We are fitting out a university movement laboratory. It needs a table-top six-motor parallel motion platform: a turf-covered disc that moves round a fixed ball while a person's hand is on the ball.
The control cabinet is a separate order; state what it must supply and limit.

1. Volume: five platforms a year.
2. Ball: a 74 mm baseball, which stays still. A hand pushes it with up to 100 N from any side and twists it with up to 8 N m. Force and torque on it are measured in all six directions.
3. Disc: at least 140 mm across, with a cover that can be renewed. It carries 0.5 kg anywhere on its face.
4. Movement: at least 25 mm up and down, at 50 mm/s in mid-stroke. One at a time, near mid-stroke: 8 degrees of tilt any way and 10 degrees of turn each way. At a lowered height: 8 mm of shift any way.
5. Hands: the gaps round the disc stay open. A trapped finger may feel no more than 140 N (ISO/TS 15066), and after a stop a hand must be able to push the disc away.
6. It knows its position at switch-on without moving.
7. Markers: nine 5 mm pins, evenly spaced on a fixed 215 mm circle, within 10 mm of the height of the ball's centre.
8. Bench space: 450 mm deep, 550 mm wide and 350 mm high, with the motors' plugs mated. One person lifts it: 12 kg at most.
9. Cabinet side: 24 V, and one 15-pin D-sub connector with 4-40 screw locks for each motor.
10. Place: dry, indoors.
11. Service: a motor is changed without taking the moving parts off.
12. Cost: at most 10,000 euros each, without the cabinet.
13. Maker: a small machine shop with one machinist. Its mill takes work up to 400 x 300 mm, and it cuts no gears.

## Design

**What the hand and the disc ask for**

1. **Load cases.** The hand's 100 N acts at the ball's centre, 265 mm above the table: 26.5 N m at the table. The disc with cups and cover weighs about 0.4 kg, so with its payload the legs lift 0.9 kg, or 8.8 N. The third case is a finger between disc and ball, which limits the drives from above.

**Six cranks round a fixed ball**

2. **Cranks, not telescopic legs.** A motor and screw in each leg would put mass and moving cables beside the hand, and a self-locking screw would hold a trapped finger. Six motors lie on the base instead. Each turns a crank that pushes a rod of fixed length. All motor leads stand still.

3. **The ball stands on a column through the disc.** A bridge from above would take the hand's room. The disc is therefore a ring, 160 mm outside and 82 inside, which leaves 4 mm round the ball's waist.

4. **Crank and rod.** The cranks work from 60 degrees below the horizontal to 34 above. A 20 mm radius gives 30.6 mm of stroke; 15 mm would give under 25. The rods are 188 mm between ball centres. Rods of 240 mm would lift the top from 302 to over 350 mm.

5. **Three sectors and a hub.** A round base 410 mm across does not fit the mill. Three plates of 193 x 256 mm do. Each carries two drives and one post, and a 4 mm dowel and two M5 screws hold it to the hub. They are 15 mm aluminium, about 1 kg each; in steel they would weigh about 9 kg together, which breaks the 12 kg limit.

**Enough torque to lift, too little to hurt**

6. **Need.** If one crank carried the whole 8.8 N through a rod that leans 16 degrees, it would need 8.8 x 0.020 / cos 16 = 0.18 N m. For friction and acceleration I would rate each drive at 0.5 N m, but a trapped finger allows 0.32 at most (5 in the check), so I rate it at 0.3. Without gears the 40 x 8 mm motor would need 0.3 / 0.037 = 8.1 A, against its 2.7 A.

7. **Ratio.** A bought two-stage planetary gearhead of 16 to 1 can be driven backwards. At a fixed driver limit of 0.6 A it gives 0.6 x 0.037 x 16 x 0.9 = 0.32 N m, or 16 N at the crank's ball. A ratio of 50 would give 50 N there and make the disc hard to push back. At 180 degrees a second the motor turns at 480 rpm, and the crank's ball moves at 63 mm/s.

8. **Structure.** The crank stops keep every leg 12 degrees from dead centre, where a rod carries at most 0.32 / (0.020 x sin 12) = 77 N; I take 80 N for the parts. The gearhead's output bearings are rated at 200 N; whether that holds 21.5 mm in front of its face, where the rod acts, is to be tested. The rod, a 10 x 1 mm aluminium tube, buckles above 5 kN.

9. **Stopping.** There is no brake, because a brake would hold a finger. The cabinet's stop relay shorts each motor's phases. With 10 ms for the relay and a 6 ms time constant, a crank runs on about 180 x 0.016 = 3 degrees. The disc then sinks slowly.

10. **Position.** A magnetic ring on each output shaft gives the crank's absolute angle, so nothing homes. A sleeved pin in an arc slot stops the crank at 35 degrees up and 61.5 down. The pin stands 11 degrees past the point opposite the crank's ball; right opposite, its slot would end in a gearhead screw's hole.

**A ball that measures and stays put**

11. **Column.** A six-axis sensor for 500 N and 20 N m, 45 mm across, sits 53 mm below the ball's centre at its upper face and 69 mm at its lower: 5.3 and 6.9 N m. The column is a 32 mm tube with a 3.5 mm wall. At its foot, 232 mm below the ball's centre, the stress is 23,200 / 2,019 = 11.5 MPa. Pins at each joint from hub to stalk carry the twist.

12. **Marker ring.** Three 18 mm posts carry a 6 mm ring with its top at 262 mm. Its 190 mm bore lets the disc rise inside it.

**Joints without play, plugs inside the outline**

13. **Ball joints.** Each 10 mm steel ball runs in a phosphor bronze cup. A screw presses an acetal seat against it until the play is gone, and later takes up wear. In a dry room grease is enough, without seals. A slot in the cup lets the crank swing right down.

14. **Plugs.** A mated plug and its cable bend need about 60 mm. On the motors' ends they would bring the depth to about 470 mm. I put them on the drives' sides, facing the gaps between the sectors, with about 129 mm between facing hoods. Motor, encoder and crank sensor share one plug.

15. **One drive, six times.** To serve the cost aim, only the crank comes in two hands. The cradle is alike at both ends. At 30 or fewer of each drive part a year, casting tools would not pay, so the metal ones are cut from bar and plate.

**Making**

- Milled 6061: sectors, cradles, motor plates, disc. Flat faces and open pockets suit one small mill.
- Turned 6061, then drilled or milled: hub parts, column, stalk, gear housings, covers, motor housings. The motor housing's bearing seat, stator bore and bell recess are cut in one chucking.
- Turned, too: posts, bench spacers and rod inserts in 6061, ball cups in phosphor bronze, seats in acetal. The rods are drawn tube.
- Milled 7075: cranks, which have a slit clamp on an 8 mm shaft.
- Turned 303 stainless: rotor shafts, non-magnetic round the encoder's magnet, and the ball's washer.
- Etched FR4 with its parts placed: encoder boards.
- Laser-cut: aluminium ring and green felt cover.
- Printed in PA12 powder: plug hoods, whose thin walls and crossing wire ways would take many set-ups to mill.
- Bought: gearheads, frameless motors, bearings, ball studs, sensors, plugs, pins, screws, feet and ball.

**Assembly**

1. Dowel the sectors to the hub and clamp them from below. Bond the bench spacers under their rims. Add the feet.
2. Clamp the column with its collar. Fit cap, sensor and stalk.
3. Build the motors, and wire each to its hood and plug on the bench.
4. Screw each gearhead to its cover. Add housing, motor plate and cradle, then the motor. Tighten its clamp hub through the housing's top window.
5. Dowel and screw the drives to the sectors.
6. Fit rods and cranks, then the disc. Set the seats and tape on the felt.
7. Fit ball, posts and ring. Store each crank sensor's zero.
8. Drill three 7 mm holes in the bench, evenly spaced on a 380 mm circle, and bolt the platform down through its spacers. Three fully threaded M6 x 70 bolts with washers and nuts are to come in the box, for a bench top up to 40 mm thick; they aren't in the parts list yet.

To change a motor, unplug the cabinet's lead and the crank sensor. Undo the hood's two screw locks, the two clamp screws and the four flange screws, and take off motor, lead and hood together.

**Check against the brief**

1. Five a year: met by the choice of processes; no piece needs a mould or die.
2. Ball: column and sensor carry 100 N at the ball's centre. Near the ball's top, push and twist together make 100 x (0.069 + 0.037) + 8 = 18.6 N m. That would pass an 8 N m sensor's scale, so I take one for 20 N m, which may read less finely. On its feet alone, the platform would tip at about 93 N x 156 / 265 = 55 N, and the rubber feet, rated at 3 kg each, would fail there: two would carry 93 / 2 = 46 N each. So an M6 bolt through the clear rim between each pair of drives holds the platform to the bench, on a solid spacer that carries the load in place of the feet. Push at the ball's top and twist make 100 x 0.302 + 8 = 38.2 N m at the table. A bolt stands 1.5 x 190 = 285 mm from the line through the other two, so it pulls with at most 38.2 / 0.285 = 134 N, which is little for M6. Standing: met when bolted down; **missed** if it stands free. The laboratory has still to say whether its bench may be drilled. The stalk's strength isn't shown: at its 10 mm neck push and twist make 100 x 0.0705 + 8 = 15.1 N m, or 153 MPa before the notch of its sharp shoulder, and 6061-T6 bears only about 97 MPa in long fatigue. The neck must become thicker, with a fillet. The column cap's 8 mm bond takes about 5 MPa: to be tested. The twist puts 0.8 MPa on the ball's bonded bore: to be tested.
3. Disc: met, 160 mm, with a peelable cover. Payload: 0.18 N m against 0.32 lifts it; whether the 0.14 left over covers friction and acceleration, for which I wanted 0.5 in all, must still be measured.
4. Stroke: met, 30.6 mm. Speed: met, about 63 mm/s. Tilt 10 and turn 12 degrees: met. Shift: met; 8 mm with the underside at 231 mm leaves 4.4 mm to the ball. At the top of the stroke there is hardly any room to shift.
5. Gaps: met; nothing covers the 4 mm at the ball's waist or the 15 mm at the ring. Finger force: to be tested. I estimate 30 N between disc and ball or ring, about 66 N outside the controller's pose limits, and 42 to 75 N at one point of the bore. The rotors add about 55 N for a moment, which makes 75 + 55 = 130 N near the top. If the drives keep pushing while the finger yields, it is 75 + √(75² + 55²) = 168 N, past the 140 N allowed. With the drivers at 1 A it would be 262 N, so their limit is 0.6 A; that leaves 0.32 N m to lift and accelerate. Before release the limit must come down further, to about 0.45 A, and the payload be worked out again. The disc's whole face can still lift with 93 N at mid-stroke. At the top, which the stops set at 35 degrees of crank, it rises 13 mm per radian and lifts with 6 x 0.32 / 0.013 = 148 N, though nothing fixed stands over it. The crank stops do not keep the disc off the ball; the controller does. With stops at 45.7 degrees and without the controller's limits, a leg could also come within 2 degrees of dead centre, where the rod's force can pass the gearhead bearings' 200 N. The slots therefore stop each crank at 35 degrees up, 12 short of dead centre, where a rod carries 77 N. Pushing away after a stop: to be tested.
6. Position at switch-on: met; a crank's 96.5 degrees of travel lie within its sensor's one absolute turn.
7. Markers: place and height met, 3 mm below the ball's centre. The pins themselves aren't in the model yet. The holes are 5 mm with no allowance, so their fit on the pins is to be tested, and the drawing must give a reamed size.
8. Space: met, about 400 x 455 x 302 mm, without the ball sensor's loose cable. Mass: met by estimate, 9.5 kg.
9. Connectors: met; the ball's sensor adds a 4-pin M8 plug. The cabinet must supply 24 V at 4 A to the drivers, which draw at most 6 x 0.6 = 3.6 A, and 5 V at 1 A to the sensors, limit each motor to 0.6 A (to be lowered before release, see 5), trip above 550 rpm, short the phases at a stop and hold the disc within its pose limits: 10 mm of shift, 10 degrees of tilt, 12 of turn, and 3 mm from ball and ring. A stop at 50 N on disc or ball alike would switch the drives off under a 100 N push on the ball. So the cabinet must compare the ball's force with the motor currents and stop only for what the disc itself presses. It must do so from 20 N, as the disc closes on a finger at the ball with only 30 N. Whether this still catches a trapped finger is to be tested.
10. Dry room: met; the joints are open and greased.
11. Motor change: met; crank, rod and disc stay on.
12. Cost: not costed. Common drive parts and no casting tools serve it, but prices of the bought parts and the shop's hours must be added up before release.
13. Maker: met; the largest milled piece is 256 mm, and the gears are bought.

One more trade-off: the gearhead's 15 arcmin is 0.09 mm at the crank's ball. The rods lean only about 16 degrees, so sideways at the disc the play can be several times larger; how much is to be tested.

design.py (build123d, millimetres) builds the pieces and their assembly, and ends with product, the parts list, where each made piece names the folder of its shop programs. Its other words: bodies: what moves as one, the first standing still; joins: how the copies of a body hold; joints: a tree, each at 0 in the pose drawn; loops: pins that close a linkage; couples: gears, screws, belts and cables; cables: drawn only; order: each copy with the way it comes from, and how far; show: about six seconds of the product at work; carries: the load of its use; yearly: how many are made in a year; spec: the ratings, loads, sizes and flows of such a product; drives: what moves each axis; tools: tool points with their payload. Part 1 of 3:

FILE: design.py
"""Six-motor parallel motion platform: six geared cranks and six rods move a turf-covered disc round a fixed ball."""
import math

from build123d import *


# ---------------------------------------------------------------- Shop sizes
LEAD_IN = 0.4  # chamfer on bores, spigots and shaft ends
SLIP, LONG_SLIP = 0.03, 0.07  # clearance of a spigot, and of a long one over 30 mm
BOND = 0.05  # play of a bonded seat
STOCK_PLAY, TUBE_PLAY = 0.1, 0.2  # round a magnet or a bright bar; in a drawn tube's bore
PRESS = 0.02  # interference of a pressed spigot or pin
BEARING_PRESS, JOURNAL_PRESS, BEARING_SLIP = 0.008, 0.004, 0.01  # a fixed bearing's seat M7, its journal k5, a floating one's seat H7
PITCH = {2: 0.4, 2.5: 0.45, 3: 0.5, 4: 0.7, 5: 0.8, 6: 1}
TAP_DRILL = {2: 1.6, 2.5: 2.05, 3: 2.5, 4: 3.3, 5: 4.2, 6: 5}
CLEAR = {2: 2.2, 2.5: 2.9, 3: 3.4, 4: 4.5, 5: 5.5, 6: 6.6}
COUNTERBORE = {3: 6, 4: 7.5, 5: 9.5}
COUNTERSINK = 2.24  # head of an ISO 10642 screw, in diameters
POINT = 0.3  # length of a 118 degree drill's point, in diameters
REAM_STOCK, REAM_RUNOUT = 0.2, 1
DOWEL_D, DOWEL_L, PIN_D, PIN_L = 4, 12, 3, 8

# ---------------------------------------------------------------- Base
SECTOR_ANGLES = (300, 60, 180)
SECTOR_R, SECTOR_T, SECTOR_HALF, SECTOR_CORNER = 205, 15, 39, 2
CHANNEL_W, CHANNEL_H = 42, 6.5
SECTOR_TIP, HUB_REBATE_R = 12, 37.5
FOOT_D, FOOT_TOE, FOOT_H, FOOT_SEAT = 12, 10, 6, 2.2
FOOT_R, FOOT_ANGLE, FOOT_RECESS_D, FOOT_RECESS_H, FOOT_TAP = 188, 34, 13, 5, 5
BASE_Z = FOOT_H - FOOT_RECESS_H
DECK_Z = BASE_Z + SECTOR_T
TIP_T = SECTOR_T - CHANNEL_H
BENCH_BOLT_R, SPACER_D, SPACER_H = 190, 18, BASE_Z + CHANNEL_H  # M6 bolts hold the platform to the bench, on solid spacers
HUB_D, HUB_Z, HUB_H = 74, BASE_Z + CHANNEL_H, 25.5
HUB_BORE, HUB_SOCKET, SOCKET_D, TIP_PLAY = 20, 5, 44, 0.1
HUB_RELIEF = 0.2  # so that the underplate bears on the sectors' tips alone
TIP_SCREW_R, TIP_SCREW_ANGLE, TIP_TAP, TIP_DOWEL_R, TIP_DOWEL_H = 29, 15, 11.5, 20, 6
COLLAR_NIP = 0.2  # the column's foot stands so far out of its socket, and the collar's screws clamp it
COLLAR_Z, COLLAR_H, COLLAR_EDGE = HUB_Z + HUB_H + COLLAR_NIP, 11, 1
COLLAR_SCREW_R, COLLAR_SCREW_ANGLE, COLLAR_SINK = 26, 28, 6
COLLAR_TAP, COLLAR_PLAY = 9, 0.3

# ---------------------------------------------------------------- Column and ball
COLUMN_D, COLUMN_Z = 32, HUB_Z + HUB_H - HUB_SOCKET
COLUMN_WALL, COLUMN_L = 3.5, 162
COLUMN_PIN_R, SENSOR_PIN_R = 18.5, 11  # pins clock the column to the hub, the cap to the column, the sensor to the cap and the stalk to the sensor
CAP_H, CAP_SPIGOT, SENSOR_D, SENSOR_H, SENSOR_SCREW_R, SENSOR_TAP = 6, 8, 45, 16, 8.5, 8
SENSOR_Z = COLUMN_Z + COLUMN_L + CAP_H
SENSOR_OUTLET = 150  # direction of the sensor's cable
BALL_D, BALL_Z, SEAM_D, SEAM_WAIST, SEAM_TURN = 74, 265, 1.8, 35, 13
BALL_SEAT, BALL_NIP = 33.5, 1  # the stalk ends short of the washer, whose screw clamps the ball
BALL_WASHER_D, BALL_WASHER_T = 20, 3.5
STALK_Z = SENSOR_Z + SENSOR_H
STALK_D, STALK_FOOT_D, STALK_TAP = 10, 16, 11
STALK_FLANGE_D, STALK_FLANGE_T, STALK_SCREW_R = 30, 5, 11.5
STALK_FOOT, STALK_L = BALL_Z - BALL_SEAT - STALK_Z, BALL_Z + BALL_SEAT - BALL_NIP - STALK_Z

# ---------------------------------------------------------------- Posts and ring
POST_D, POST_R = 18, 107.5
POST_RECESS, POST_TAP = 2, 15
RING_OD, RING_ID, RING_T, RING_TOP = 238, 190, 6, 262
RING_HOLES, RING_HOLE_D, RING_HOLE_SINK = 9, 5, 7.5
MARKER_R, MARKER_ANGLE, MARKER_L = 114, 247, 35
POST_L = RING_TOP - RING_T - DECK_Z + POST_RECESS

# ---------------------------------------------------------------- Drives
# A drive's stations (_U) run outward along its axis from the post; v runs across it toward the rim, w upward.
DRIVES = [(angle, hand) for angle in SECTOR_ANGLES for hand in (1, -1)]
DRIVE_SPLAY, AXIS_H = 55, 32
AXIS_Z = DECK_Z + AXIS_H
CRANK_U, COVER_U, HOUSING_U, PLATE_U, MOTOR_U = 25, 37, 40, 99, 104
CRANK_DOWN, CRANK_UP = 60, 34  # the range, from the horizontal

CRADLE_U, CRADLE_L, CRADLE_RIM, CRADLE_SIDE, CRADLE_TOP = 73, 44, 30, -28, -10
CRADLE_TOP_SCREWS = [(-6, 25), (6, 25)]
CRADLE_SINK, CRADLE_TAP = 4, 8.5
CRADLE_LOW_SCREWS, CRADLE_LOW_SINK = [(-7.5, -12), (7.5, -12)], 6
CRADLE_DOWELS, CRADLE_DOWEL_H = [(-18, 22), (18, 22)], 6.5
SADDLE_SCREWS, SADDLE_SINK, SADDLE_DOWEL_H = [(-17, 0), (17, 0)], 5.5, 7.5  # they draw the housing down into the saddle, on a dowel between them
CRADLE_END_HOLE, CRADLE_END_HOLE_D = (24, -17), 3
CRADLE_END_HOLE_DEEP = 6
PLUG_POCKET_L, PLUG_POCKET_H, PLUG_POCKET_W, PLUG_POCKET_DEEP, PLUG_POCKET_R = 27, 20, -14, 11, 3.5  # 7.8 free behind the solder cups; the hood closes it
PLUG_W, HOOD_T = -18, 7
PLUG_TAP = 7.5
PLUG_L, PLUG_H, PLUG_T, PLUG_SCREWS, PLUG_PITCH, PLUG_ROWS = 39.1, 12.5, 1, 33.3, 2.74, 2.84  # D-sub shell size A, IEC 60807-3
PLUG_BACK, PLUG_BACK_T, PLUG_CUPS = (27.5, 10.7), 4.5, 10.2  # its rear shell, and how far that and the solder cups reach behind the flange
JACK_HEX, JACK_H, JACK_STUD, JACK_THREAD_D = 4.75, 4.8, 14, 2.85  # D-sub screw lock, 4-40 UNC
HOOD_TUBE_D, HOOD_TUBE_L, HOOD_TUBE_V, HOOD_TUBE_W = 9.5, 24, -30.5, -4
HOOD_ROOF_L, HOOD_WALL, HOOD_PLAY = 30, 1.5, 0.3
SIGNAL_WIRE, WIRE_SLEEVE, WIRE_BEND, LOW_WIRE_BEND, WIRE_SLANT = 0.6, 1.5, 4, 5, 32  # each wire runs straight in its shrink sleeve past the cup; the lower row bends behind the upper

PLATE_SIDE, PLATE_T, PLATE_CORNER = 56, MOTOR_U - PLATE_U, 3
MOTOR_HOLES = 47.14  # NEMA 23 hole square
PILOT_D, PILOT_L = 25, 2
HOUSING_SCREW_R, HOUSING_SCREW_ANGLES, HOUSING_TAP = 17.5, (30, 150, 210, 330), 8.5

HOUSING_D, HOUSING_L = 42, PLATE_U - HOUSING_U
EARS, EAR_R, EAR_D, EAR_T, EAR_BLEND = 3, 23.5, 9, 5, 3.5
WINDOW_U, WINDOW_L, WINDOW_W, WINDOW_R = 91, 11, 24, 3.5
STEADY_U, STEADY_SCREWS = 70, 3
STEADY_L, STEADY_TIP_D, STEADY_TIP_L = 4, 1.5, 0.75  # their nylon tips steady the gearhead's tail and are too soft to squeeze it
COVER_SPIGOT_D, CHAMBER_D, HOUSING_THROAT, HOUSING_BACK, END_PLAY = 37, 28, 20, 1.5, 0.5

# Bought gearhead, with its own output bearings and a clamp hub for the motor's shaft; lengths from its front face
# The ratio is low, as a hand works beside the disc: the rotors store little, and a push on the disc turns them back.
RATIO, EFFICIENCY, GEARHEAD_U, GEARHEAD_D, GEARHEAD_L = 16, 0.9, 46.5, 32, 37.5
GEARHEAD_PILOT_D, GEARHEAD_PILOT_L, GEARHEAD_SCREW_R, GEARHEAD_TAP = 20, 2, 13, 6
SHAFT_D, SHAFT_L, SHAFT_FLAT, SHOULDER_D = 8, 21, 3.5, 10.4  # it ends in the crank's clamp, so that the crank comes off beside the post
GEARS_D, GEARS_FROM, GEARS_TO, SUN_D, SUN_FROM, RUNNING = 26, 10, 36, 6, 29, 0.04
CLAMP_D, CLAMP_FROM, CLAMP_TO, CLAMP_NOSE_D, CLAMP_SLIT, CLAMP_DEPTH = 18, 43, 50, 10, 1, 10
CLAMP_SCREW_Y, CLAMP_SCREW_Z, CLAMP_SEAT, CLAMP_SEAT_D = 5.3, 46.5, 2.5, 5

# The cover carries the gearhead, the slots of the crank's stop and the crank sensor
COVER_T, COVER_L = HOUSING_U - COVER_U, GEARHEAD_U - COVER_U
COVER_SINK = 2.5  # the gearhead's screws lie under the slots' floors
# The pin stands STOP_TURN past the ball's opposite, so that the slots' lower ends keep clear of the gearhead's screws.
# The pad touches at 35 degrees up and 61.5 down, and gives 0.2 under the drive's peak torque. A leg's dead centre lies at 71 with all cranks up,
# at 52.5 with the disc fully twisted, and never under 47.7 wherever the other five cranks stand between their stops.
STOP_R, STOP_TURN, STOP_DOWN, STOP_UP, STOP_SLOT_W, STOP_SLOT_H = 14, 11, 49.5, 45, 6.5, 4  # the angles are those of the centres of a slot's ends
STOP_PIN_D, STOP_PIN_L, STOP_PAD_BORE, STOP_PAD_D, STOP_PAD_L = 4, 16, 3.9, 6, 3.5
SENSOR_RING_D, SENSOR_GAP, READER_W, READER_HEAD, READER_PLAY, READER_LEAD = 16, 0.5, 4, (7, 2), 0.2, 1.8
SOCKET_L, SOCKET_BORE, SOCKET_DEPTH, READER_PLUG_D, READER_PLUG_L = 5, 4, 4, 6, 12

# Motor; lengths from its flange face
MOTOR_D, MOTOR_FLANGE_T, MOTOR_L, BELL_L, LID_T = 53, 3.5, 19, 9, 1.5
LID_BOSS_D, LID_BOSS_H, TIES, TIE_R = 20, 1, 3, 23.5
GLUE_PORT_Z, GLUE_PORT_ANGLE = 10, 72  # a screw closes the hole through which the stator is bonded
MAIN_BEARING, ROTOR_BEARING, LAND_D = (8, 16, 5), (5, 13, 4), 14  # 688 and 695: bore, outside, width
MOTOR_NOSE, MOTOR_WALL, MOTOR_LIP_D, MOTOR_LIP_Z, WINDING_ROOM_D, TIE_TAP = 2.8, 2.5, 10, -2, 39, 6.5
# The front bearing floats on a wave washer (1.18 free), which presses the rotor back on the rear one with 15 N; the shim is chosen to suit.
SHIM, WAVE_ID, WAVE_OD, WAVE_T, WAVE_H = (7, 13, 0.2), 10, 12.6, 0.2, 0.8
FRONT_BEARING_Z = MOTOR_LIP_Z + SHIM[2] + WAVE_H
FRONT_BEARING_END = FRONT_BEARING_Z + ROTOR_BEARING[2]
STATOR_D, STATOR_BORE, STACK_Z, STACK_L, WINDING_H, STATOR_RIM = 40, 25.5, 7.1, 8, 3.6, 1.5
STATOR_SLOTS, ROTOR_POLES, AIR_GAP, ROTOR_BORE, ROTOR_L, PHASE_WIRE = 12, 14, 0.4, 17, 12, 1.2
TORQUE_CONSTANT, CURRENT_LIMIT = 0.037, 0.6  # N m/A, and the amperes that a driver's sense resistor lets through
ROTOR_Z = STACK_Z + (STACK_L - ROTOR_L) / 2
ROTOR_NOSE, ROTOR_SHOULDER_D, ROTOR_COLLAR_D, ROTOR_COLLAR_T = 17, 7, 20, 1.5
REAR_BEARING_Z, ENCODER_MAGNET_D, ENCODER_MAGNET_T = 17.6, 6, 2.5
REAR_BEARING_END = REAR_BEARING_Z + MAIN_BEARING[2]
BELL_PILOT_D, BELL_BOSS_D = 42, 20
BOARD_Z, BOARD_D, BOARD_T, BOARD_SCREW_R, BOARD_ROOM_D = 25, 34, 1, 13.5, 38
PARTS_ROOM_D, PARTS_ROOM_H, LEAD_WINDOW_R, LEAD_WINDOW_L, LEAD_WINDOW_W, LEAD_WINDOW_CORNER = 21, 1.2, 14.2, 10, 12, 2  # the window opens wide into the parts' room, clear of the socket's pads
OUTLET_Z, LEAD_D = 23.5, 5
OUTLET_D, BUSH_L, BUSH_HEAD_D, BUSH_HEAD_T = 6.5, 5, 8.5, 1.5
HALL_WIRES, ENCODER_CABLE = 1.6, 1.7  # five wires of 0.6; five cores of 0.5 in their own screen

# ---------------------------------------------------------------- Cranks, rods and disc
CRANK_W, CRANK_H, CRANK_TAIL, CRANK_TIP, CRANK_STEP = 16, 12, 9, 26.5, 6
CRANK_REACH, CRANK_RISE = 16, 12  # the ball's centre, along the bar and above it
CRANK_R, CRANK_LEAN = math.hypot(CRANK_REACH, CRANK_RISE), math.degrees(math.atan2(CRANK_RISE, CRANK_REACH))
CRANK_SLIT, CRANK_SCREW_X, CRANK_SINK = 1, 6.8, 3
HEEL_L, HEEL_DROP, HEEL_TOE, HEEL_R = 15.6, 14.5, 7, 4  # on the half toward the cover, for the clamp screw and the stop pin
CUP_D, CUP_H, CUP_CENTRE, CUP_EDGE = 19, 14.5, 10, 1
CUP_BORE, CUP_SWING, CUP_SCREW_R, CUP_TAP = 10.02, 42, 7.3, 5
CUP_SLOT_W, CUP_SLOT_FLOOR, CUP_NOTCH_W, CUP_NOTCH_FLOOR = 8, 7.8, 6.5, 11.2
# A screw behind each seat presses the ball up into its socket until the play is gone, and takes up wear.
SEAT_D, SEAT_SPIGOT, SEAT_RECESS, SEAT_TOP, SEAT_SCREW_L = 9.94, 1, 1.5, 7.6, 5
CUP_BASE = CRANK_RISE - CUP_CENTRE
STUD_BALL, STUD_NECK, STUD_SHOULDER = 10, 3, 11.5
STUD_HEX, STUD_HEX_T, STUD_THREAD = 5.5, 1.5, 8
ROD_L, ROD_D, ROD_NOSE_D, ROD_NOSE_L = 188, 10, 7, 5
ROD_WALL, INSERT_SPIGOT, INSERT_TAP = 1, 10, 10
TUBE_L = ROD_L - 2 * (STUD_SHOULDER + ROD_NOSE_L)
DISC_OD, DISC_ID, PLATFORM_T, TURF_T = 160, 82, 6, 3
DISC_EDGE = 0.8
JOINT_R, JOINT_ANGLE = 74, 41
POSE = Location((0, 0, 250 - TURF_T - PLATFORM_T), (-1.5, 4, -6))  # the disc's underside

UP = (Align.CENTER, Align.CENTER, Align.MIN)
DOWN = (Align.CENTER, Align.CENTER, Align.MAX)


# ================================================================ Helpers
def polar(r, angle):
    return r * math.cos(math.radians(angle)), r * math.sin(math.radians(angle))


def circle_of(r, count, start=0):
    return [polar(r, start + k * 360 / count) for k in range(count)]


def facing(at, way=(0, 0, 1)):
    """A place on a face whose outward normal is way."""
    return Location(Plane(origin=at, z_dir=way))


def on(points, z, way=1):
    """Places on the level face at z, which looks up (1) or down (-1)."""
    return [facing((x, y, z), (0, 0, way)) for x, y in points]


def radial(r, angle, z):
    """A place on a round of radius r."""
    return facing((*polar(r, angle), z), (*polar(1, angle), 0))


def chamfered(*corners):
    """A half section (r, z); a third number chamfers that corner."""
    points = []
    for k, (r, z, *size) in enumerate(corners):
        for other in (corners[k - 1], corners[(k + 1) % len(corners)]) if size else ():
            step = size[0] / math.dist((r, z), other[:2])
            points.append((r + (other[0] - r) * step, z + (other[1] - z) * step))
        points += [] if size else [(r, z)]
    return points


def section(points):
    with BuildSketch(Plane.XZ) as half:
        Polygon(*points, align=None)
    return half.sketch


def bore(d, depth):
    Cylinder(d / 2, depth, align=DOWN, mode=Mode.SUBTRACT)


def drilled(d, depth):
    bore(d, depth)
    with Locations((0, 0, -depth)):
        Cone(0, d / 2, POINT * d, align=DOWN, mode=Mode.SUBTRACT)


def under_tap(d, depth):
    return depth + 2 * PITCH[d]


def under_reamer(d):
    return round(d - REAM_STOCK, 1)


def tapped(d, depth):
    drilled(TAP_DRILL[d], under_tap(d, depth))
    bore(d, depth)


def reamed(d, depth):
    drilled(under_reamer(d), depth + REAM_RUNOUT)
    bore(d, depth)
    countersunk(d + 2 * LEAD_IN)


def countersunk(d):
    Cone(0, d / 2, d / 2, align=DOWN, mode=Mode.SUBTRACT)


def sunk_screw_hole(d, depth):
    bore(CLEAR[d], depth)
    countersunk(COUNTERSINK * d)


def on_sector(u, v, hand):
    """A drive's u and v, on its sector plate."""
    c, s = polar(1, DRIVE_SPLAY)
    return POST_R + u * c + v * s, hand * (u * s - v * c)


def under_cradles(points):
    return [on_sector(CRADLE_U + x, v, hand) for hand in (1, -1) for x, v in points]


def eared_outline():
    with BuildSketch() as outline:
        Circle(HOUSING_D / 2)
        with Locations(*EAR_SCREWS):
            Circle(EAR_D / 2)
        fillet(outline.vertices().filter_by(lambda v: abs(math.hypot(v.X, v.Y) - HOUSING_D / 2) < 1e-3), EAR_BLEND)
    return outline.sketch


# ================================================================ Hole patterns
TIP_SCREWS = [polar(TIP_SCREW_R, side * TIP_SCREW_ANGLE) for side in (1, -1)]
HUB_SCREWS = [polar(TIP_SCREW_R, a + side * TIP_SCREW_ANGLE) for a in SECTOR_ANGLES for side in (1, -1)]
HUB_DOWELS = [polar(TIP_DOWEL_R, a) for a in SECTOR_ANGLES]
FEET = [polar(FOOT_R, side * FOOT_ANGLE) for side in (1, -1)]
COLLAR_SCREWS = circle_of(COLLAR_SCREW_R, 4, COLLAR_SCREW_ANGLE)
SENSOR_SCREWS = circle_of(SENSOR_SCREW_R, 3)
SENSOR_PINS = circle_of(SENSOR_PIN_R, 2, 90)
STALK_SCREWS = circle_of(STALK_SCREW_R, 3, 60)
POSTS = [polar(POST_R, a) for a in SECTOR_ANGLES]
EAR_SCREWS = circle_of(EAR_R, EARS, 90)
HOUSING_SCREWS = [polar(HOUSING_SCREW_R, a) for a in HOUSING_SCREW_ANGLES]
GEARHEAD_SCREWS = circle_of(GEARHEAD_SCREW_R, 4, 45)
CRADLE_END_HOLES = [facing((end * CRADLE_L / 2, *CRADLE_END_HOLE), (end, 0, 0)) for end in (1, -1)]
STEADY_ANGLES = [k * 360 / STEADY_SCREWS for k in range(STEADY_SCREWS)]
JACK_POSTS = circle_of(PLUG_SCREWS / 2, 2)
PLUG_PINS = [(((count - 1) / 2 - k) * PLUG_PITCH, row * PLUG_ROWS / 2) for count, row in ((8, -1), (7, 1)) for k in range(count)]  # pins 1 to 15
MOTOR_SCREWS = circle_of(MOTOR_HOLES / math.sqrt(2), 4, 45)
TIE_SCREWS = circle_of(TIE_R, TIES)
BOARD_SCREWS = circle_of(BOARD_SCREW_R, 2, 90)
STOP_PIN = polar(STOP_R, 180 + CRANK_LEAN + STOP_TURN)  # on the crank's side, a little past the ball's opposite
CUP_SCREWS = circle_of(CUP_SCREW_R, 2)
CRANK_CUP_SCREWS = [(CRANK_REACH + x, y) for x, y in CUP_SCREWS]
JOINT_ANGLES = [angle + hand * JOINT_ANGLE for angle, hand in DRIVES]
JOINTS = [polar(JOINT_R, a) for a in JOINT_ANGLES]
JOINT_SCREWS = [(x + dx, y + dy) for (x, y), a in zip(JOINTS, JOINT_ANGLES) for dx, dy in circle_of(CUP_SCREW_R, 2, a + 90)]


# ================================================================ Base, column and ring
def sector_outline():
    with BuildSketch() as outline:
        with BuildLine():
            tip = SECTOR_TIP * math.tan(math.radians(SECTOR_HALF))
            Polyline(polar(SECTOR_R, SECTOR_HALF), (SECTOR_TIP, tip), (SECTOR_TIP, -tip), polar(SECTOR_R, -SECTOR_HALF))
            CenterArc((0, 0), SECTOR_R, -SECTOR_HALF, 2 * SECTOR_HALF)
        make_face()
        fillet(outline.vertices(), SECTOR_CORNER)
    return outline.sketch


def make_sector_plate():
    with BuildPart() as plate:
        extrude(sector_outline(), SECTOR_T)
        with BuildSketch():  # channel, and room for the underplate
            Rectangle(2 * SECTOR_R + 2, CHANNEL_W)
            Circle(HUB_REBATE_R)
        extrude(amount=CHANNEL_H, mode=Mode.SUBTRACT)
        with Locations(*on(TIP_SCREWS, SECTOR_T)):
            bore(CLEAR[5], SECTOR_T)
        with Locations((TIP_DOWEL_R, 0, SECTOR_T)):
            reamed(DOWEL_D + SLIP, SECTOR_T)
        with Locations((POST_R, 0, SECTOR_T)):
            bore(POST_D + STOCK_PLAY, POST_RECESS)
            bore(CLEAR[6], SECTOR_T)
        with Locations((BENCH_BOLT_R, 0, SECTOR_T)):
            bore(CLEAR[6], SECTOR_T)
        with Locations(*on(under_cradles(CRADLE_TOP_SCREWS), SECTOR_T)):
            tapped(4, CRADLE_TAP)
        with Locations(*on(under_cradles(CRADLE_DOWELS), SECTOR_T)):
            reamed(DOWEL_D - PRESS, CRADLE_DOWEL_H)
        with Locations(*on(under_cradles(CRADLE_LOW_SCREWS), 0, -1)):
            bore(CLEAR[4], SECTOR_T)
            bore(COUNTERBORE[4], CRADLE_LOW_SINK)
        with Locations(*on(FEET, 0, -1)):
            bore(FOOT_RECESS_D, FOOT_RECESS_H)
        with Locations(*on(FEET, FOOT_RECESS_H, -1)):
            tapped(3, FOOT_TAP)
    return plate.part


SPACER = chamfered((CLEAR[6] / 2, 0), (SPACER_D / 2, 0, LEAD_IN), (SPACER_D / 2, SPACER_H, LEAD_IN), (CLEAR[6] / 2, SPACER_H))


def make_bench_spacer():
    with BuildPart() as spacer:
        revolve(section(SPACER), Axis.Z)
    return spacer.part


UNDERPLATE = chamfered((0, 0), (HUB_D / 2, 0, LEAD_IN), (HUB_D / 2, CHANNEL_H, LEAD_IN), (0, CHANNEL_H))


def make_hub_underplate():
    with BuildPart() as plate:
        revolve(section(UNDERPLATE), Axis.Z)
        with Locations(*on(HUB_SCREWS, 0, -1)):
            sunk_screw_hole(5, CHANNEL_H)
    return plate.part


HUB = chamfered((HUB_BORE / 2, HUB_RELIEF), (HUB_D / 2, HUB_RELIEF), (HUB_D / 2, HUB_H, LEAD_IN), (SOCKET_D / 2, HUB_H, LEAD_IN),
                (SOCKET_D / 2, HUB_H - HUB_SOCKET), (HUB_BORE / 2, HUB_H - HUB_SOCKET))
HUB_POCKET = [(-TIP_PLAY, 0), *[(x - TIP_PLAY, y) for x, y in (polar(HUB_D, -SECTOR_HALF), polar(HUB_D, SECTOR_HALF))]]


def make_hub():
    with BuildPart() as hub:
        revolve(section(HUB), Axis.Z)
        with BuildSketch():  # pockets for the sectors' tips
            with PolarLocations(0, len(SECTOR_ANGLES), SECTOR_ANGLES[0]):
                Polygon(*HUB_POCKET, align=None)
        extrude(amount=TIP_T, mode=Mode.SUBTRACT)
        with Locations(*on(HUB_SCREWS, TIP_T, -1)):
            tapped(5, TIP_TAP)
        with Locations(*on(HUB_DOWELS, TIP_T, -1)):
            reamed(DOWEL_D - PRESS, TIP_DOWEL_H)
        with Locations(*on(COLLAR_SCREWS, HUB_H)):
            tapped(5, COLLAR_TAP)
        with Locations((COLUMN_PIN_R, 0, HUB_H - HUB_SOCKET)):
            reamed(PIN_D - PRESS, PIN_L / 2)
    return hub.part


COLLAR_R = (COLUMN_D + COLLAR_PLAY) / 2
COLLAR = chamfered((COLLAR_R, 0, LEAD_IN), (HUB_D / 2, 0, LEAD_IN), (HUB_D / 2, COLLAR_H, COLLAR_EDGE), (COLLAR_R, COLLAR_H, LEAD_IN))


def make_hub_collar():
    with BuildPart() as collar:
        revolve(section(COLLAR), Axis.Z)
        with Locations(*on(COLLAR_SCREWS, COLLAR_H)):
            bore(CLEAR[5], COLLAR_H)
            bore(COUNTERBORE[5], COLLAR_SINK)
    return collar.part


COLUMN_FOOT_R, COLUMN_FOOT_L = (SOCKET_D - LONG_SLIP) / 2, HUB_SOCKET + COLLAR_NIP
COLUMN = chamfered((COLUMN_D / 2 - COLUMN_WALL, 0), (COLUMN_FOOT_R, 0, LEAD_IN), (COLUMN_FOOT_R, COLUMN_FOOT_L, LEAD_IN), (COLUMN_D / 2, COLUMN_FOOT_L),
                   (COLUMN_D / 2, COLUMN_L, LEAD_IN), (COLUMN_D / 2 - COLUMN_WALL, COLUMN_L))
CAP_PIN = radial(COLUMN_D / 2, 180, -CAP_SPIGOT / 2)  # from the column's top


def make_column():
    with BuildPart() as column:
        revolve(section(COLUMN), Axis.Z)
        with Locations((COLUMN_PIN_R, 0, COLUMN_FOOT_L)):
            bore(PIN_D + SLIP, COLUMN_FOOT_L)
        with Locations(Pos(0, 0, COLUMN_L) * CAP_PIN):
            bore(PIN_D + SLIP, PIN_L)
    return column.part


CAP_SPIGOT_R = COLUMN_D / 2 - COLUMN_WALL - TUBE_PLAY / 2
COLUMN_CAP = chamfered((0, -CAP_SPIGOT), (CAP_SPIGOT_R, -CAP_SPIGOT, LEAD_IN), (CAP_SPIGOT_R, 0), (COLUMN_D / 2, 0, LEAD_IN), (COLUMN_D / 2, CAP_H, LEAD_IN), (0, CAP_H))


def make_column_cap():
    with BuildPart() as cap:
        revolve(section(COLUMN_CAP), Axis.Z)
        with Locations(*on(SENSOR_SCREWS, CAP_H)):
            bore(CLEAR[3], CAP_H + CAP_SPIGOT)
        with Locations(*on(SENSOR_PINS, CAP_H)):
            reamed(PIN_D - PRESS, PIN_L / 2)
        with Locations(CAP_PIN):
            reamed(PIN_D - PRESS, PIN_L)
    return cap.part


STALK = chamfered((0, 0), (STALK_FLANGE_D / 2, 0, LEAD_IN), (STALK_FLANGE_D / 2, STALK_FLANGE_T, LEAD_IN), (STALK_FOOT_D / 2, STALK_FLANGE_T),
                  (STALK_FOOT_D / 2, STALK_FOOT, LEAD_IN), (STALK_D / 2, STALK_FOOT), (STALK_D / 2, STALK_L, LEAD_IN), (0, STALK_L))


def make_ball_stalk():
    with BuildPart() as stalk:
        revolve(section(STALK), Axis.Z)
        with Locations((0, 0, STALK_L)):
            tapped(5, STALK_TAP)
        with Locations(*on(STALK_SCREWS, 0, -1)):
            bore(CLEAR[3], STALK_FLANGE_T)
        with Locations(*on(SENSOR_PINS, 0, -1)):
            bore(PIN_D - PRESS, STALK_FLANGE_T)
            countersunk(PIN_D - PRESS + 2 * LEAD_IN)
    return stalk.part


BALL_WASHER = [(0, 0), (BALL_WASHER_D / 2, 0), (BALL_WASHER_D / 2, BALL_WASHER_T - 2), (BALL_WASHER_D / 2 - 3.5, BALL_WASHER_T), (0, BALL_WASHER_T)]


def make_ball_washer():
    with BuildPart() as washer:
        revolve(section(BALL_WASHER), Axis.Z)
        with Locations((0, 0, BALL_WASHER_T)):
            sunk_screw_hole(5, BALL_WASHER_T)
    return washer.part


POST = chamfered((0, 0), (POST_D / 2, 0, LEAD_IN), (POST_D / 2, POST_L, LEAD_IN), (0, POST_L))


def make_post():
    with BuildPart() as post:
        revolve(section(POST), Axis.Z)
        with Locations(facing((0, 0, 0), (0, 0, -1))):
            tapped(6, POST_TAP)
        with Locations((0, 0, POST_L)):
            tapped(5, POST_TAP)
    return post.part


def make_ring():
    with BuildPart() as ring:
        with BuildSketch():
            Circle(RING_OD / 2)
            Circle(RING_ID / 2, mode=Mode.SUBTRACT)
        extrude(amount=RING_T)
        with Locations(*on(circle_of(POST_R, RING_HOLES), RING_T)):
            bore(RING_HOLE_D, RING_T)
            countersunk(RING_HOLE_SINK)
        with Locations(*on(POSTS, RING_T)):
            sunk_screw_hole(5, RING_T)
        with Locations((*polar(MARKER_R, MARKER_ANGLE), RING_T)):
            bore(3, RING_T)
    return ring.part


# ================================================================ Drive: cradle, hood, plate, housing and cover
def cradle_outline():
    with BuildSketch(Plane.YZ) as outline:
        Polygon((CRADLE_SIDE, -AXIS_H), (CRADLE_RIM, -AXIS_H), (CRADLE_RIM, CRADLE_TOP), (CRADLE_SIDE, CRADLE_TOP), align=None)
        Circle(HOUSING_D / 2, mode=Mode.SUBTRACT)
    return outline.sketch


def make_cradle():
    """Alike at both ends, so that it serves either hand."""
    with BuildPart() as cradle:
        extrude(cradle_outline(), CRADLE_L / 2, both=True)
        with BuildSketch(Plane.XZ.offset(-CRADLE_SIDE)):  # behind the plug
            with Locations((0, PLUG_POCKET_W)):
                RectangleRounded(PLUG_POCKET_L, PLUG_POCKET_H, PLUG_POCKET_R)
        extrude(amount=-PLUG_POCKET_DEEP, mode=Mode.SUBTRACT)
        with Locations(*[facing((x, CRADLE_SIDE, PLUG_W), (0, -1, 0)) for x, _ in JACK_POSTS]):
            tapped(3, PLUG_TAP)
        with Locations(*CRADLE_END_HOLES):
            drilled(CRADLE_END_HOLE_D, CRADLE_END_HOLE_DEEP)
        with Locations(*on(SADDLE_SCREWS, -AXIS_H, -1)):
            bore(CLEAR[3], AXIS_H)
            bore(COUNTERBORE[3], SADDLE_SINK)
        with Locations((0, 0, 1 - HOUSING_D / 2)):
            reamed(DOWEL_D - PRESS, SADDLE_DOWEL_H + 1)
            countersunk(DOWEL_D - PRESS + 2 * (LEAD_IN + 1))
        with Locations(*on(CRADLE_TOP_SCREWS, CRADLE_TOP)):
            bore(CLEAR[4], AXIS_H)
            bore(COUNTERBORE[4], CRADLE_SINK)
        with Locations(*on(CRADLE_LOW_SCREWS, -AXIS_H, -1)):
            tapped(4, CRADLE_TAP)
        with Locations(*on(CRADLE_DOWELS, -AXIS_H, -1)):
            reamed(DOWEL_D + SLIP, CRADLE_DOWEL_H)
    return cradle.part


HOOD_FACE = CRADLE_SIDE - HOOD_T
HOOD_MOUTH = HOOD_TUBE_L - 2 * BUSH_L  # the tube is open between its bush and its socket


def make_plug_hood():
    """Closes in the plug's cups. One end of its tube holds the motor's lead, the other the crank sensor's socket. It lies as the cradle does."""
    low, beside = PLUG_W - PLUG_BACK[1] / 2 - HOOD_PLAY - HOOD_WALL, (Align.CENTER, Align.MIN, Align.MIN)
    with BuildPart() as hood:
        with Locations((0, HOOD_FACE, low)):
            Box(PLUG_L, HOOD_T, CRADLE_TOP - low + HOOD_WALL, align=beside)
        with Locations((0, HOOD_FACE, CRADLE_TOP)):  # roof, which closes on the gear housing
            Box(HOOD_ROOF_L, -HOOD_FACE, HOOD_WALL, align=beside)
            Box(HOOD_TUBE_L, -HOOD_FACE, HOOD_TUBE_W + HOOD_WALL - CRADLE_TOP, align=beside)
        Cylinder(HOUSING_D / 2 + HOOD_PLAY, PLUG_L, rotation=(0, 90, 0), mode=Mode.SUBTRACT)
        with Locations((0, HOOD_TUBE_V, PLUG_W)):  # the wires' way down, as wide as the row of cups
            Box(HOOD_TUBE_L - 2 * HOOD_WALL, -HOOD_TUBE_V, HOOD_TUBE_W - PLUG_W, align=beside, mode=Mode.SUBTRACT)
        with Locations(facing((0, HOOD_TUBE_V, HOOD_TUBE_W), (1, 0, 0))):
            Cylinder(HOOD_TUBE_D / 2, HOOD_TUBE_L)
            Cylinder(OUTLET_D / 2, PLUG_L, mode=Mode.SUBTRACT)
        with BuildSketch(Plane.XZ.offset(-HOOD_FACE)):
            with Locations((0, PLUG_W)):
                RectangleRounded(*[size + 2 * HOOD_PLAY for size in PLUG_BACK], 2)
                with Locations(*JACK_POSTS):
                    Circle(CLEAR[3] / 2)
        extrude(amount=-HOOD_T, mode=Mode.SUBTRACT)
        with Locations((0, HOOD_TUBE_V, PLUG_W)):
            Box(HOOD_MOUTH, -HOOD_TUBE_V, HOOD_TUBE_W - PLUG_W, align=beside, mode=Mode.SUBTRACT)
    return hood.part


def make_motor_plate():
    with BuildPart() as plate:
        with BuildSketch():
            RectangleRounded(PLATE_SIDE, PLATE_SIDE, PLATE_CORNER)
            Circle(PILOT_D / 2, mode=Mode.SUBTRACT)
        extrude(amount=PLATE_T)
        with Locations(*on(HOUSING_SCREWS, PLATE_T)):
            sunk_screw_hole(4, PLATE_T)
        with Locations(*on(MOTOR_SCREWS, PLATE_T)):
            bore(3, PLATE_T)
    return plate.part


GEAR_BORE, GEAR_BORE_L = GEARHEAD_D + LONG_SLIP, GEARHEAD_U + GEARHEAD_L + END_PLAY - HOUSING_U
COVER_SEAT_L = GEARHEAD_U + END_PLAY - HOUSING_U
HOUSING = chamfered((COVER_SPIGOT_D / 2, 0, LEAD_IN), (HOUSING_D / 2, 0), (HOUSING_D / 2, HOUSING_L, LEAD_IN), ((PILOT_D - SLIP) / 2, HOUSING_L),
                    ((PILOT_D - SLIP) / 2, HOUSING_L + PILOT_L, LEAD_IN), (HOUSING_THROAT / 2, HOUSING_L + PILOT_L), (HOUSING_THROAT / 2, HOUSING_L - HOUSING_BACK),
                    (CHAMBER_D / 2, HOUSING_L - HOUSING_BACK), (CHAMBER_D / 2, GEAR_BORE_L), (GEAR_BORE / 2, GEAR_BORE_L),
                    (GEAR_BORE / 2, COVER_SEAT_L, LEAD_IN), (COVER_SPIGOT_D / 2, COVER_SEAT_L))
STEADY_HOLES = [radial(HOUSING_D / 2, angle + 180, STEADY_U - HOUSING_U) for angle in STEADY_ANGLES]
SADDLE_HOLES = [radial(HOUSING_D / 2, 270, CRADLE_U + x - HOUSING_U) for x, _ in SADDLE_SCREWS]
SADDLE_DOWEL = radial(HOUSING_D / 2, 270, CRADLE_U - HOUSING_U)


def make_gear_housing():
    with BuildPart() as housing:
        extrude(eared_outline(), EAR_T)
        Cylinder(HOUSING_D / 2 - 1, EAR_T, align=UP, mode=Mode.SUBTRACT)
        revolve(section(HOUSING), Axis.Z)
        with BuildSketch(Plane.XZ):  # window over the clamp hub
            with Locations((0, WINDOW_U - HOUSING_U)):
                RectangleRounded(WINDOW_W, WINDOW_L, WINDOW_R)
        extrude(amount=-HOUSING_D, mode=Mode.SUBTRACT)
        with Locations(*on(EAR_SCREWS, 0, -1)):
            bore(3, EAR_T)
        with Locations(*on(HOUSING_SCREWS, HOUSING_L)):
            tapped(4, HOUSING_TAP)
        with Locations(*STEADY_HOLES, *SADDLE_HOLES):
            bore(3, HOUSING_D / 2)
        with Locations(SADDLE_DOWEL):
            bore(DOWEL_D + SLIP, HOUSING_D / 2)
    return housing.part


SENSOR_ROOM_R, GEARHEAD_SEAT_R = SENSOR_RING_D / 2 + SENSOR_GAP, (GEARHEAD_PILOT_D + SLIP) / 2
GEARHEAD_SEAT_Z, COVER_SPIGOT_R = COVER_L - GEARHEAD_PILOT_L - 0.2, (COVER_SPIGOT_D - LONG_SLIP) / 2
COVER = chamfered((SENSOR_ROOM_R, 0, LEAD_IN), (HOUSING_D / 2, 0), (HOUSING_D / 2, COVER_T), (COVER_SPIGOT_R, COVER_T), (COVER_SPIGOT_R, COVER_L, LEAD_IN),
                  (GEARHEAD_SEAT_R, COVER_L, LEAD_IN), (GEARHEAD_SEAT_R, GEARHEAD_SEAT_Z), (SENSOR_ROOM_R, GEARHEAD_SEAT_Z))
STOP_ARC = [polar(STOP_R, angle) for angle in (-STOP_UP, 0, STOP_DOWN)]  # the pin sinks as the crank rises


def stop_slots():
    """One for each hand."""
    with BuildSketch() as slot:
        for side in (1, -1):
            SlotArc(Edge.make_three_point_arc(*[(side * x, y) for x, y in STOP_ARC]), STOP_SLOT_W)
    return slot.sketch


def make_bearing_cover():
    with BuildPart() as cover:
        extrude(eared_outline(), COVER_T)
        Cylinder(HOUSING_D / 2 - 1, COVER_T, align=UP, mode=Mode.SUBTRACT)
        revolve(section(COVER), Axis.Z)
        extrude(stop_slots(), STOP_SLOT_H, dir=(0, 0, 1), mode=Mode.SUBTRACT)
        Box(READER_W + READER_PLAY, HOUSING_D, COVER_T, align=(Align.CENTER, Align.MAX, Align.MIN), mode=Mode.SUBTRACT)  # for the crank sensor
        with Locations(*on(GEARHEAD_SCREWS, 0, -1)):
            bore(CLEAR[3], COVER_L)
            bore(COUNTERBORE[3], STOP_SLOT_H + COVER_SINK)
        with Locations(*on(EAR_SCREWS, 0, -1)):
            sunk_screw_hole(3, COVER_T)
    return cover.part


# ================================================================ Drive: motor
SEAT_R, FRONT_SEAT_R = (MAIN_BEARING[1] - BEARING_PRESS) / 2, (ROTOR_BEARING[1] + BEARING_SLIP) / 2
JOURNAL_R, FRONT_JOURNAL_R = (MAIN_BEARING[0] + JOURNAL_PRESS) / 2, (ROTOR_BEARING[0] + JOURNAL_PRESS) / 2
GLUE_PORT = radial(MOTOR_D / 2, GLUE_PORT_ANGLE, GLUE_PORT_Z)
MOTOR_HOUSING = chamfered((MOTOR_LIP_D / 2, -MOTOR_NOSE), ((PILOT_D - SLIP) / 2, -MOTOR_NOSE, LEAD_IN), ((PILOT_D - SLIP) / 2, 0), (MOTOR_D / 2, 0), (MOTOR_D / 2, MOTOR_L, LEAD_IN),
                          (BELL_PILOT_D / 2, MOTOR_L, 0.3), (BELL_PILOT_D / 2, REAR_BEARING_Z - 0.3), ((STATOR_D + BOND) / 2, REAR_BEARING_Z - 0.3, LEAD_IN), ((STATOR_D + BOND) / 2, STACK_Z),
                          (WINDING_ROOM_D / 2, STACK_Z), (WINDING_ROOM_D / 2, MOTOR_WALL), (FRONT_SEAT_R, MOTOR_WALL, 0.3),
                          (FRONT_SEAT_R, MOTOR_LIP_Z), (MOTOR_LIP_D / 2, MOTOR_LIP_Z))


def make_motor_housing():
    with BuildPart() as housing:
        with BuildSketch():
            RectangleRounded(PLATE_SIDE, PLATE_SIDE, PLATE_CORNER)
            Circle(MOTOR_D / 2 - 1, mode=Mode.SUBTRACT)
        extrude(amount=MOTOR_FLANGE_T)
        revolve(section(MOTOR_HOUSING), Axis.Z)
        with Locations(*on(MOTOR_SCREWS, MOTOR_FLANGE_T)):
            bore(CLEAR[3], MOTOR_FLANGE_T)
        with Locations(*on(TIE_SCREWS, MOTOR_L)):
            tapped(3, TIE_TAP)
        with Locations(GLUE_PORT):
            bore(3, MOTOR_D / 2)
    return housing.part


BELL_END = MOTOR_L + BELL_L
BELL = chamfered((SEAT_R, REAR_BEARING_Z, 0.3), (BELL_BOSS_D / 2, REAR_BEARING_Z), (BELL_BOSS_D / 2, REAR_BEARING_END), (WINDING_ROOM_D / 2, REAR_BEARING_END), (WINDING_ROOM_D / 2, REAR_BEARING_Z),
                 ((BELL_PILOT_D - SLIP) / 2, REAR_BEARING_Z, 0.3), ((BELL_PILOT_D - SLIP) / 2, MOTOR_L), (MOTOR_D / 2, MOTOR_L, LEAD_IN), (MOTOR_D / 2, BELL_END), (BOARD_ROOM_D / 2, BELL_END),
                 (BOARD_ROOM_D / 2, BOARD_Z), (PARTS_ROOM_D / 2, BOARD_Z), (PARTS_ROOM_D / 2, BOARD_Z - PARTS_ROOM_H), (LAND_D / 2, BOARD_Z - PARTS_ROOM_H), (LAND_D / 2, REAR_BEARING_END), (SEAT_R, REAR_BEARING_END))


def make_motor_bell():
    """Carries the rotor's rear bearing and the encoder board."""
    with BuildPart() as bell:
        revolve(section(BELL), Axis.Z)
        with BuildSketch(Plane.XY.offset(REAR_BEARING_END)):  # for the leads and the board's socket
            with Locations((-LEAD_WINDOW_R, 0)):
                RectangleRounded(LEAD_WINDOW_L, LEAD_WINDOW_W, LEAD_WINDOW_CORNER)
        extrude(amount=BELL_L, mode=Mode.SUBTRACT)
        with Locations(facing((-MOTOR_D / 2, 0, OUTLET_Z), (-1, 0, 0))):
            bore(OUTLET_D, MOTOR_D / 2 - LEAD_WINDOW_R)
        with Locations(*on(TIE_SCREWS, BELL_END)):
            bore(CLEAR[3], BELL_L)
        with Locations(*on(BOARD_SCREWS, BOARD_Z)):
            bore(2, BOARD_Z - REAR_BEARING_END)
    return bell.part


LID = chamfered((0, 0), (MOTOR_D / 2, 0), (MOTOR_D / 2, LID_T, 0.7), (LID_BOSS_D / 2 + LID_BOSS_H, LID_T), (LID_BOSS_D / 2, LID_T + LID_BOSS_H), (0, LID_T + LID_BOSS_H))
LID_DIMPLE_D = 4


def make_motor_lid():
    with BuildPart() as lid:
        revolve(section(LID), Axis.Z)
        with Locations(*on(TIE_SCREWS, LID_T)):
            bore(CLEAR[3], LID_T)
        with Locations((0, 0, LID_T + LID_BOSS_H)):
            Cone(0, LID_DIMPLE_D / 2, POINT * LID_DIMPLE_D, align=DOWN, mode=Mode.SUBTRACT)
    return lid.part


ROTOR_END = REAR_BEARING_END + 0.4
ROTOR_NOSE_R = (ROTOR_BEARING[0] - BEARING_SLIP) / 2
ROTOR_SHAFT = chamfered((0, -ROTOR_NOSE), (ROTOR_NOSE_R, -ROTOR_NOSE, LEAD_IN), (ROTOR_NOSE_R, MOTOR_LIP_Z), (FRONT_JOURNAL_R, FRONT_BEARING_Z),
                        (FRONT_JOURNAL_R, FRONT_BEARING_END), (ROTOR_SHOULDER_D / 2, FRONT_BEARING_END),
                        (ROTOR_SHOULDER_D / 2, ROTOR_Z - ROTOR_COLLAR_T), (ROTOR_COLLAR_D / 2, ROTOR_Z - ROTOR_COLLAR_T), (ROTOR_COLLAR_D / 2, ROTOR_Z), ((ROTOR_BORE - SLIP) / 2, ROTOR_Z),
                        ((ROTOR_BORE - SLIP) / 2, ROTOR_Z + ROTOR_L, LEAD_IN), (SHOULDER_D / 2, ROTOR_Z + ROTOR_L), (SHOULDER_D / 2, REAR_BEARING_Z), (JOURNAL_R, REAR_BEARING_Z),
                        (JOURNAL_R, ROTOR_END, 0.3), (0, ROTOR_END))


def make_rotor_shaft():
    with BuildPart() as shaft:
        revolve(section(ROTOR_SHAFT), Axis.Z)
        with Locations((0, 0, ROTOR_END)):
            bore(ENCODER_MAGNET_D + STOCK_PLAY, ENCODER_MAGNET_T)
    return shaft.part


def make_encoder_board():
    """Its parts face the rotor."""
    with BuildPart() as board:
        with BuildSketch():
            Circle(BOARD_D / 2)
            with Locations(*BOARD_SCREWS):
                Circle(CLEAR[2] / 2, mode=Mode.SUBTRACT)
        extrude(amount=BOARD_T)
    return board.part


# ================================================================ Cranks, rods and disc
CRANK_SIDE = [(-CRANK_TAIL, -CRANK_H / 2), (CRANK_TIP, -CRANK_H / 2), (CRANK_TIP, CUP_BASE), (CRANK_STEP, CUP_BASE), (CRANK_STEP, CRANK_H / 2), (-CRANK_TAIL, CRANK_H / 2)]


def crank_bore():
    with BuildSketch() as hole:
        Circle((SHAFT_D + SLIP) / 2)
        with Locations(Rot(0, 0, CRANK_LEAN) * Pos(SHAFT_FLAT + SLIP / 2 + 1, 0)):
            Rectangle(2, SHAFT_D, mode=Mode.SUBTRACT)
    return hole.sketch


def heel_outline():
    """The crank's side toward the cover; its y is the crank's z."""
    with BuildSketch() as outline:
        Polygon((-HEEL_L, -HEEL_DROP), (-HEEL_TOE, -HEEL_DROP), (HEEL_DROP - HEEL_TOE - CRANK_H / 2, -CRANK_H / 2), *CRANK_SIDE[1:-1], (-HEEL_L, CRANK_H / 2), align=None)
        fillet(outline.vertices().filter_by(lambda v: v.X < HEEL_R and v.Y < 0), HEEL_R)
    return outline.sketch


CRANK_SCREW = (-CRANK_SCREW_X, CRANK_W / 4)


def make_crank():
    """The cover lies toward +y."""
    with BuildPart() as crank:
        extrude(section(CRANK_SIDE), CRANK_W / 2, both=True)
        extrude(Plane.XZ * heel_outline(), CRANK_W / 2, dir=(0, 1, 0))
        extrude(Plane.XZ * crank_bore(), CRANK_W, both=True, mode=Mode.SUBTRACT)
        Box(HEEL_L, CRANK_W, CRANK_SLIT, align=(Align.MAX, Align.CENTER, Align.CENTER), mode=Mode.SUBTRACT)
        with Locations((*CRANK_SCREW, CRANK_H / 2)):
            bore(COUNTERBORE[3], CRANK_SINK)
            bore(CLEAR[3], CRANK_H / 2)
            tapped(3, CRANK_H)  # it ends above the stop pin
        with Locations(facing((STOP_PIN[0], CRANK_W / 2, STOP_PIN[1]), (0, 1, 0))):
            reamed(STOP_PIN_D - PRESS, CRANK_W / 2)
        with Locations((CRANK_REACH, 0, CUP_BASE)):
            bore(CUP_BORE, SEAT_RECESS)
            bore(5, CRANK_H)
        with Locations(*on(CRANK_CUP_SCREWS, CUP_BASE)):
            bore(CLEAR[2.5], CRANK_H)
    return crank.part


def make_mirrored_crank():
    other = make_crank()
    with BuildPart() as crank:
        mirror(other, Plane.XZ)
    return crank.part


CUP_LIP_ANGLE = CUP_SWING + math.degrees(math.asin((STUD_NECK + 0.2) / STUD_BALL))
CUP_LIP = (polar(STUD_BALL / 2, CUP_LIP_ANGLE)[1], CUP_CENTRE + polar(STUD_BALL / 2, CUP_LIP_ANGLE)[0])
CUP_MOUTH_R = CUP_LIP[0] + (CUP_H - CUP_LIP[1]) * math.tan(math.radians(CUP_SWING))

def make_ball_cup():
    """A bronze shell. The ball goes in from below; the stud swings in the cone, further in the notch toward +x, and right down in the slot toward -x."""
    with BuildPart() as cup:
        with BuildSketch(Plane.XZ) as half:
            with BuildLine():
                Polyline(CUP_LIP, (CUP_MOUTH_R, CUP_H), (CUP_D / 2, CUP_H), (CUP_D / 2, 0), (CUP_BORE / 2 + LEAD_IN, 0), (CUP_BORE / 2, LEAD_IN), (CUP_BORE / 2, CUP_CENTRE))
                RadiusArc((CUP_BORE / 2, CUP_CENTRE), CUP_LIP, -CUP_BORE / 2)
            make_face()
            fillet(half.vertices().group_by(Axis.X)[-1].sort_by(Axis.Y)[-1], CUP_EDGE)
        revolve(axis=Axis.Z)
        with Locations((0, 0, CUP_SLOT_FLOOR)):
            Box(CUP_D, CUP_SLOT_W, CUP_H, align=(Align.MAX, Align.CENTER, Align.MIN), mode=Mode.SUBTRACT)
        with Locations((0, 0, CUP_NOTCH_FLOOR)):
            Box(CUP_D, CUP_NOTCH_W, CUP_H, align=(Align.MIN, Align.CENTER, Align.MIN), mode=Mode.SUBTRACT)
        with Locations(*on(CUP_SCREWS, 0, -1)):
            tapped(2.5, CUP_TAP)
    return cup.part


SEAT = chamfered((0, -SEAT_SPIGOT), (SEAT_D / 2, -SEAT_SPIGOT, 0.3), (SEAT_D / 2, SEAT_TOP, 0.3), (0, SEAT_TOP))


def make_ball_seat():
    with BuildPart() as seat:
        revolve(section(SEAT), Axis.Z)
        with Locations((0, 0, CUP_CENTRE)):
            Sphere(STUD_BALL / 2, mode=Mode.SUBTRACT)
    return seat.part


def make_rod_tube():
    with BuildPart() as tube:
        with BuildSketch():
            Circle(ROD_D / 2)
            Circle(ROD_D / 2 - ROD_WALL, mode=Mode.SUBTRACT)
        extrude(amount=TUBE_L)
    return tube.part


INSERT_R = ROD_D / 2 - ROD_WALL - TUBE_PLAY / 2
INSERT = chamfered((0, 0), (ROD_NOSE_D / 2, 0), (ROD_D / 2, ROD_NOSE_L - 1), (ROD_D / 2, ROD_NOSE_L), (INSERT_R, ROD_NOSE_L), (INSERT_R, ROD_NOSE_L + INSERT_SPIGOT, LEAD_IN), (0, ROD_NOSE_L + INSERT_SPIGOT))


def make_rod_insert():
    with BuildPart() as insert:
        revolve(section(INSERT), Axis.Z)
        with Locations(facing((0, 0, 0), (0, 0, -1))):
            tapped(4, INSERT_TAP)
    return insert.part


def disc_outline():
    with BuildSketch() as outline:
        Circle(DISC_OD / 2)
        Circle(DISC_ID / 2, mode=Mode.SUBTRACT)
    return outline.sketch


def make_moving_disc():
    with BuildPart() as disc:
        extrude(disc_outline(), PLATFORM_T)
        chamfer(disc.edges().group_by(Axis.Z)[-1], DISC_EDGE)
        with Locations(*on(JOINTS, 0, -1)):
            bore(CUP_BORE, SEAT_RECESS)
            bore(5, PLATFORM_T)
        with Locations(*on(JOINT_SCREWS, PLATFORM_T)):
            sunk_screw_hole(2.5, PLATFORM_T)
    return disc.part


def make_turf():
    with BuildPart() as turf:
        extrude(disc_outline(), TURF_T)
    return turf.part


# ================================================================ Bought parts
CAP_HEAD = {2.5: (4.5, 2), 3: (5.5, 2.5), 4: (7, 3), 5: (8.5, 4), 6: (10, 5)}  # ISO 4762: head, key
PAN_HEAD = {2: (4, 1.6), 3: (5.6, 2.4)}  # ISO 7045: head, height
SUNK_KEY = {2.5: 1.5, 3: 2, 4: 2.5, 5: 3}
SET_KEY = {3: 1.5, 5: 2.5}


def hex_socket(key, top, depth):
    with BuildSketch(Plane.XY.offset(top)) as socket:
        RegularPolygon(key / 2, 6, major_radius=False)
    extrude(socket.sketch, -depth, mode=Mode.SUBTRACT)


def shank(d, length):
    return [(0, -length), (d / 2, -length, 0.12 * d)]


def make_cap_screw(d, length):
    head, key = CAP_HEAD[d]
    with BuildPart() as screw:
        revolve(section(chamfered(*shank(d, length), (d / 2, 0), (head / 2, 0), (head / 2, d, d / 10), (0, d))), Axis.Z)
        hex_socket(key, d, 0.55 * d)
    return screw.part


def make_sunk_screw(d, length):
    head = COUNTERSINK * d
    with BuildPart() as screw:
        revolve(section(chamfered(*shank(d, length), (d / 2, (d - head) / 2), (head / 2, 0), (0, 0))), Axis.Z)
        hex_socket(SUNK_KEY[d], 0, 0.44 * d)
    return screw.part


def make_pan_screw(d, length):
    head, high = PAN_HEAD[d]
    with BuildPart() as screw:
        revolve(section(chamfered(*shank(d, length), (d / 2, 0), (head / 2, 0), (head / 2, high, high / 2), (0, high))), Axis.Z)
        with Locations(Pos(0, 0, high), Pos(0, 0, high) * Rot(0, 0, 90)):
            Box(0.5 * head, 0.12 * head, 0.55 * high, align=DOWN, mode=Mode.SUBTRACT)
    return screw.part


def make_set_screw(d, length):
    with BuildPart() as screw:
        revolve(section(chamfered(*shank(d, length), (d / 2, 0), (0, 0))), Axis.Z)
        hex_socket(SET_KEY[d], 0, 0.39 * length)
    return screw.part


def make_steady_screw():
    body = make_set_screw(3, STEADY_L - STEADY_TIP_L)
    with BuildPart() as screw:
        add(body)
        with Locations((0, 0, -STEADY_L)):
            Cylinder(STEADY_TIP_D / 2, STEADY_TIP_L, align=UP)
    return screw.part


def make_nut(d, flats, high):
    with BuildPart() as nut:
        with BuildSketch():
            RegularPolygon(flats / 2, 6, major_radius=False)
            Circle(d / 2, mode=Mode.SUBTRACT)
        extrude(amount=high)
    return nut.part


def make_pin(d, length, edge=0.3):
    with BuildPart() as pin:
        revolve(section(chamfered((0, 0), (d / 2, 0, edge), (d / 2, length, edge), (0, length))), Axis.Z)
    return pin.part
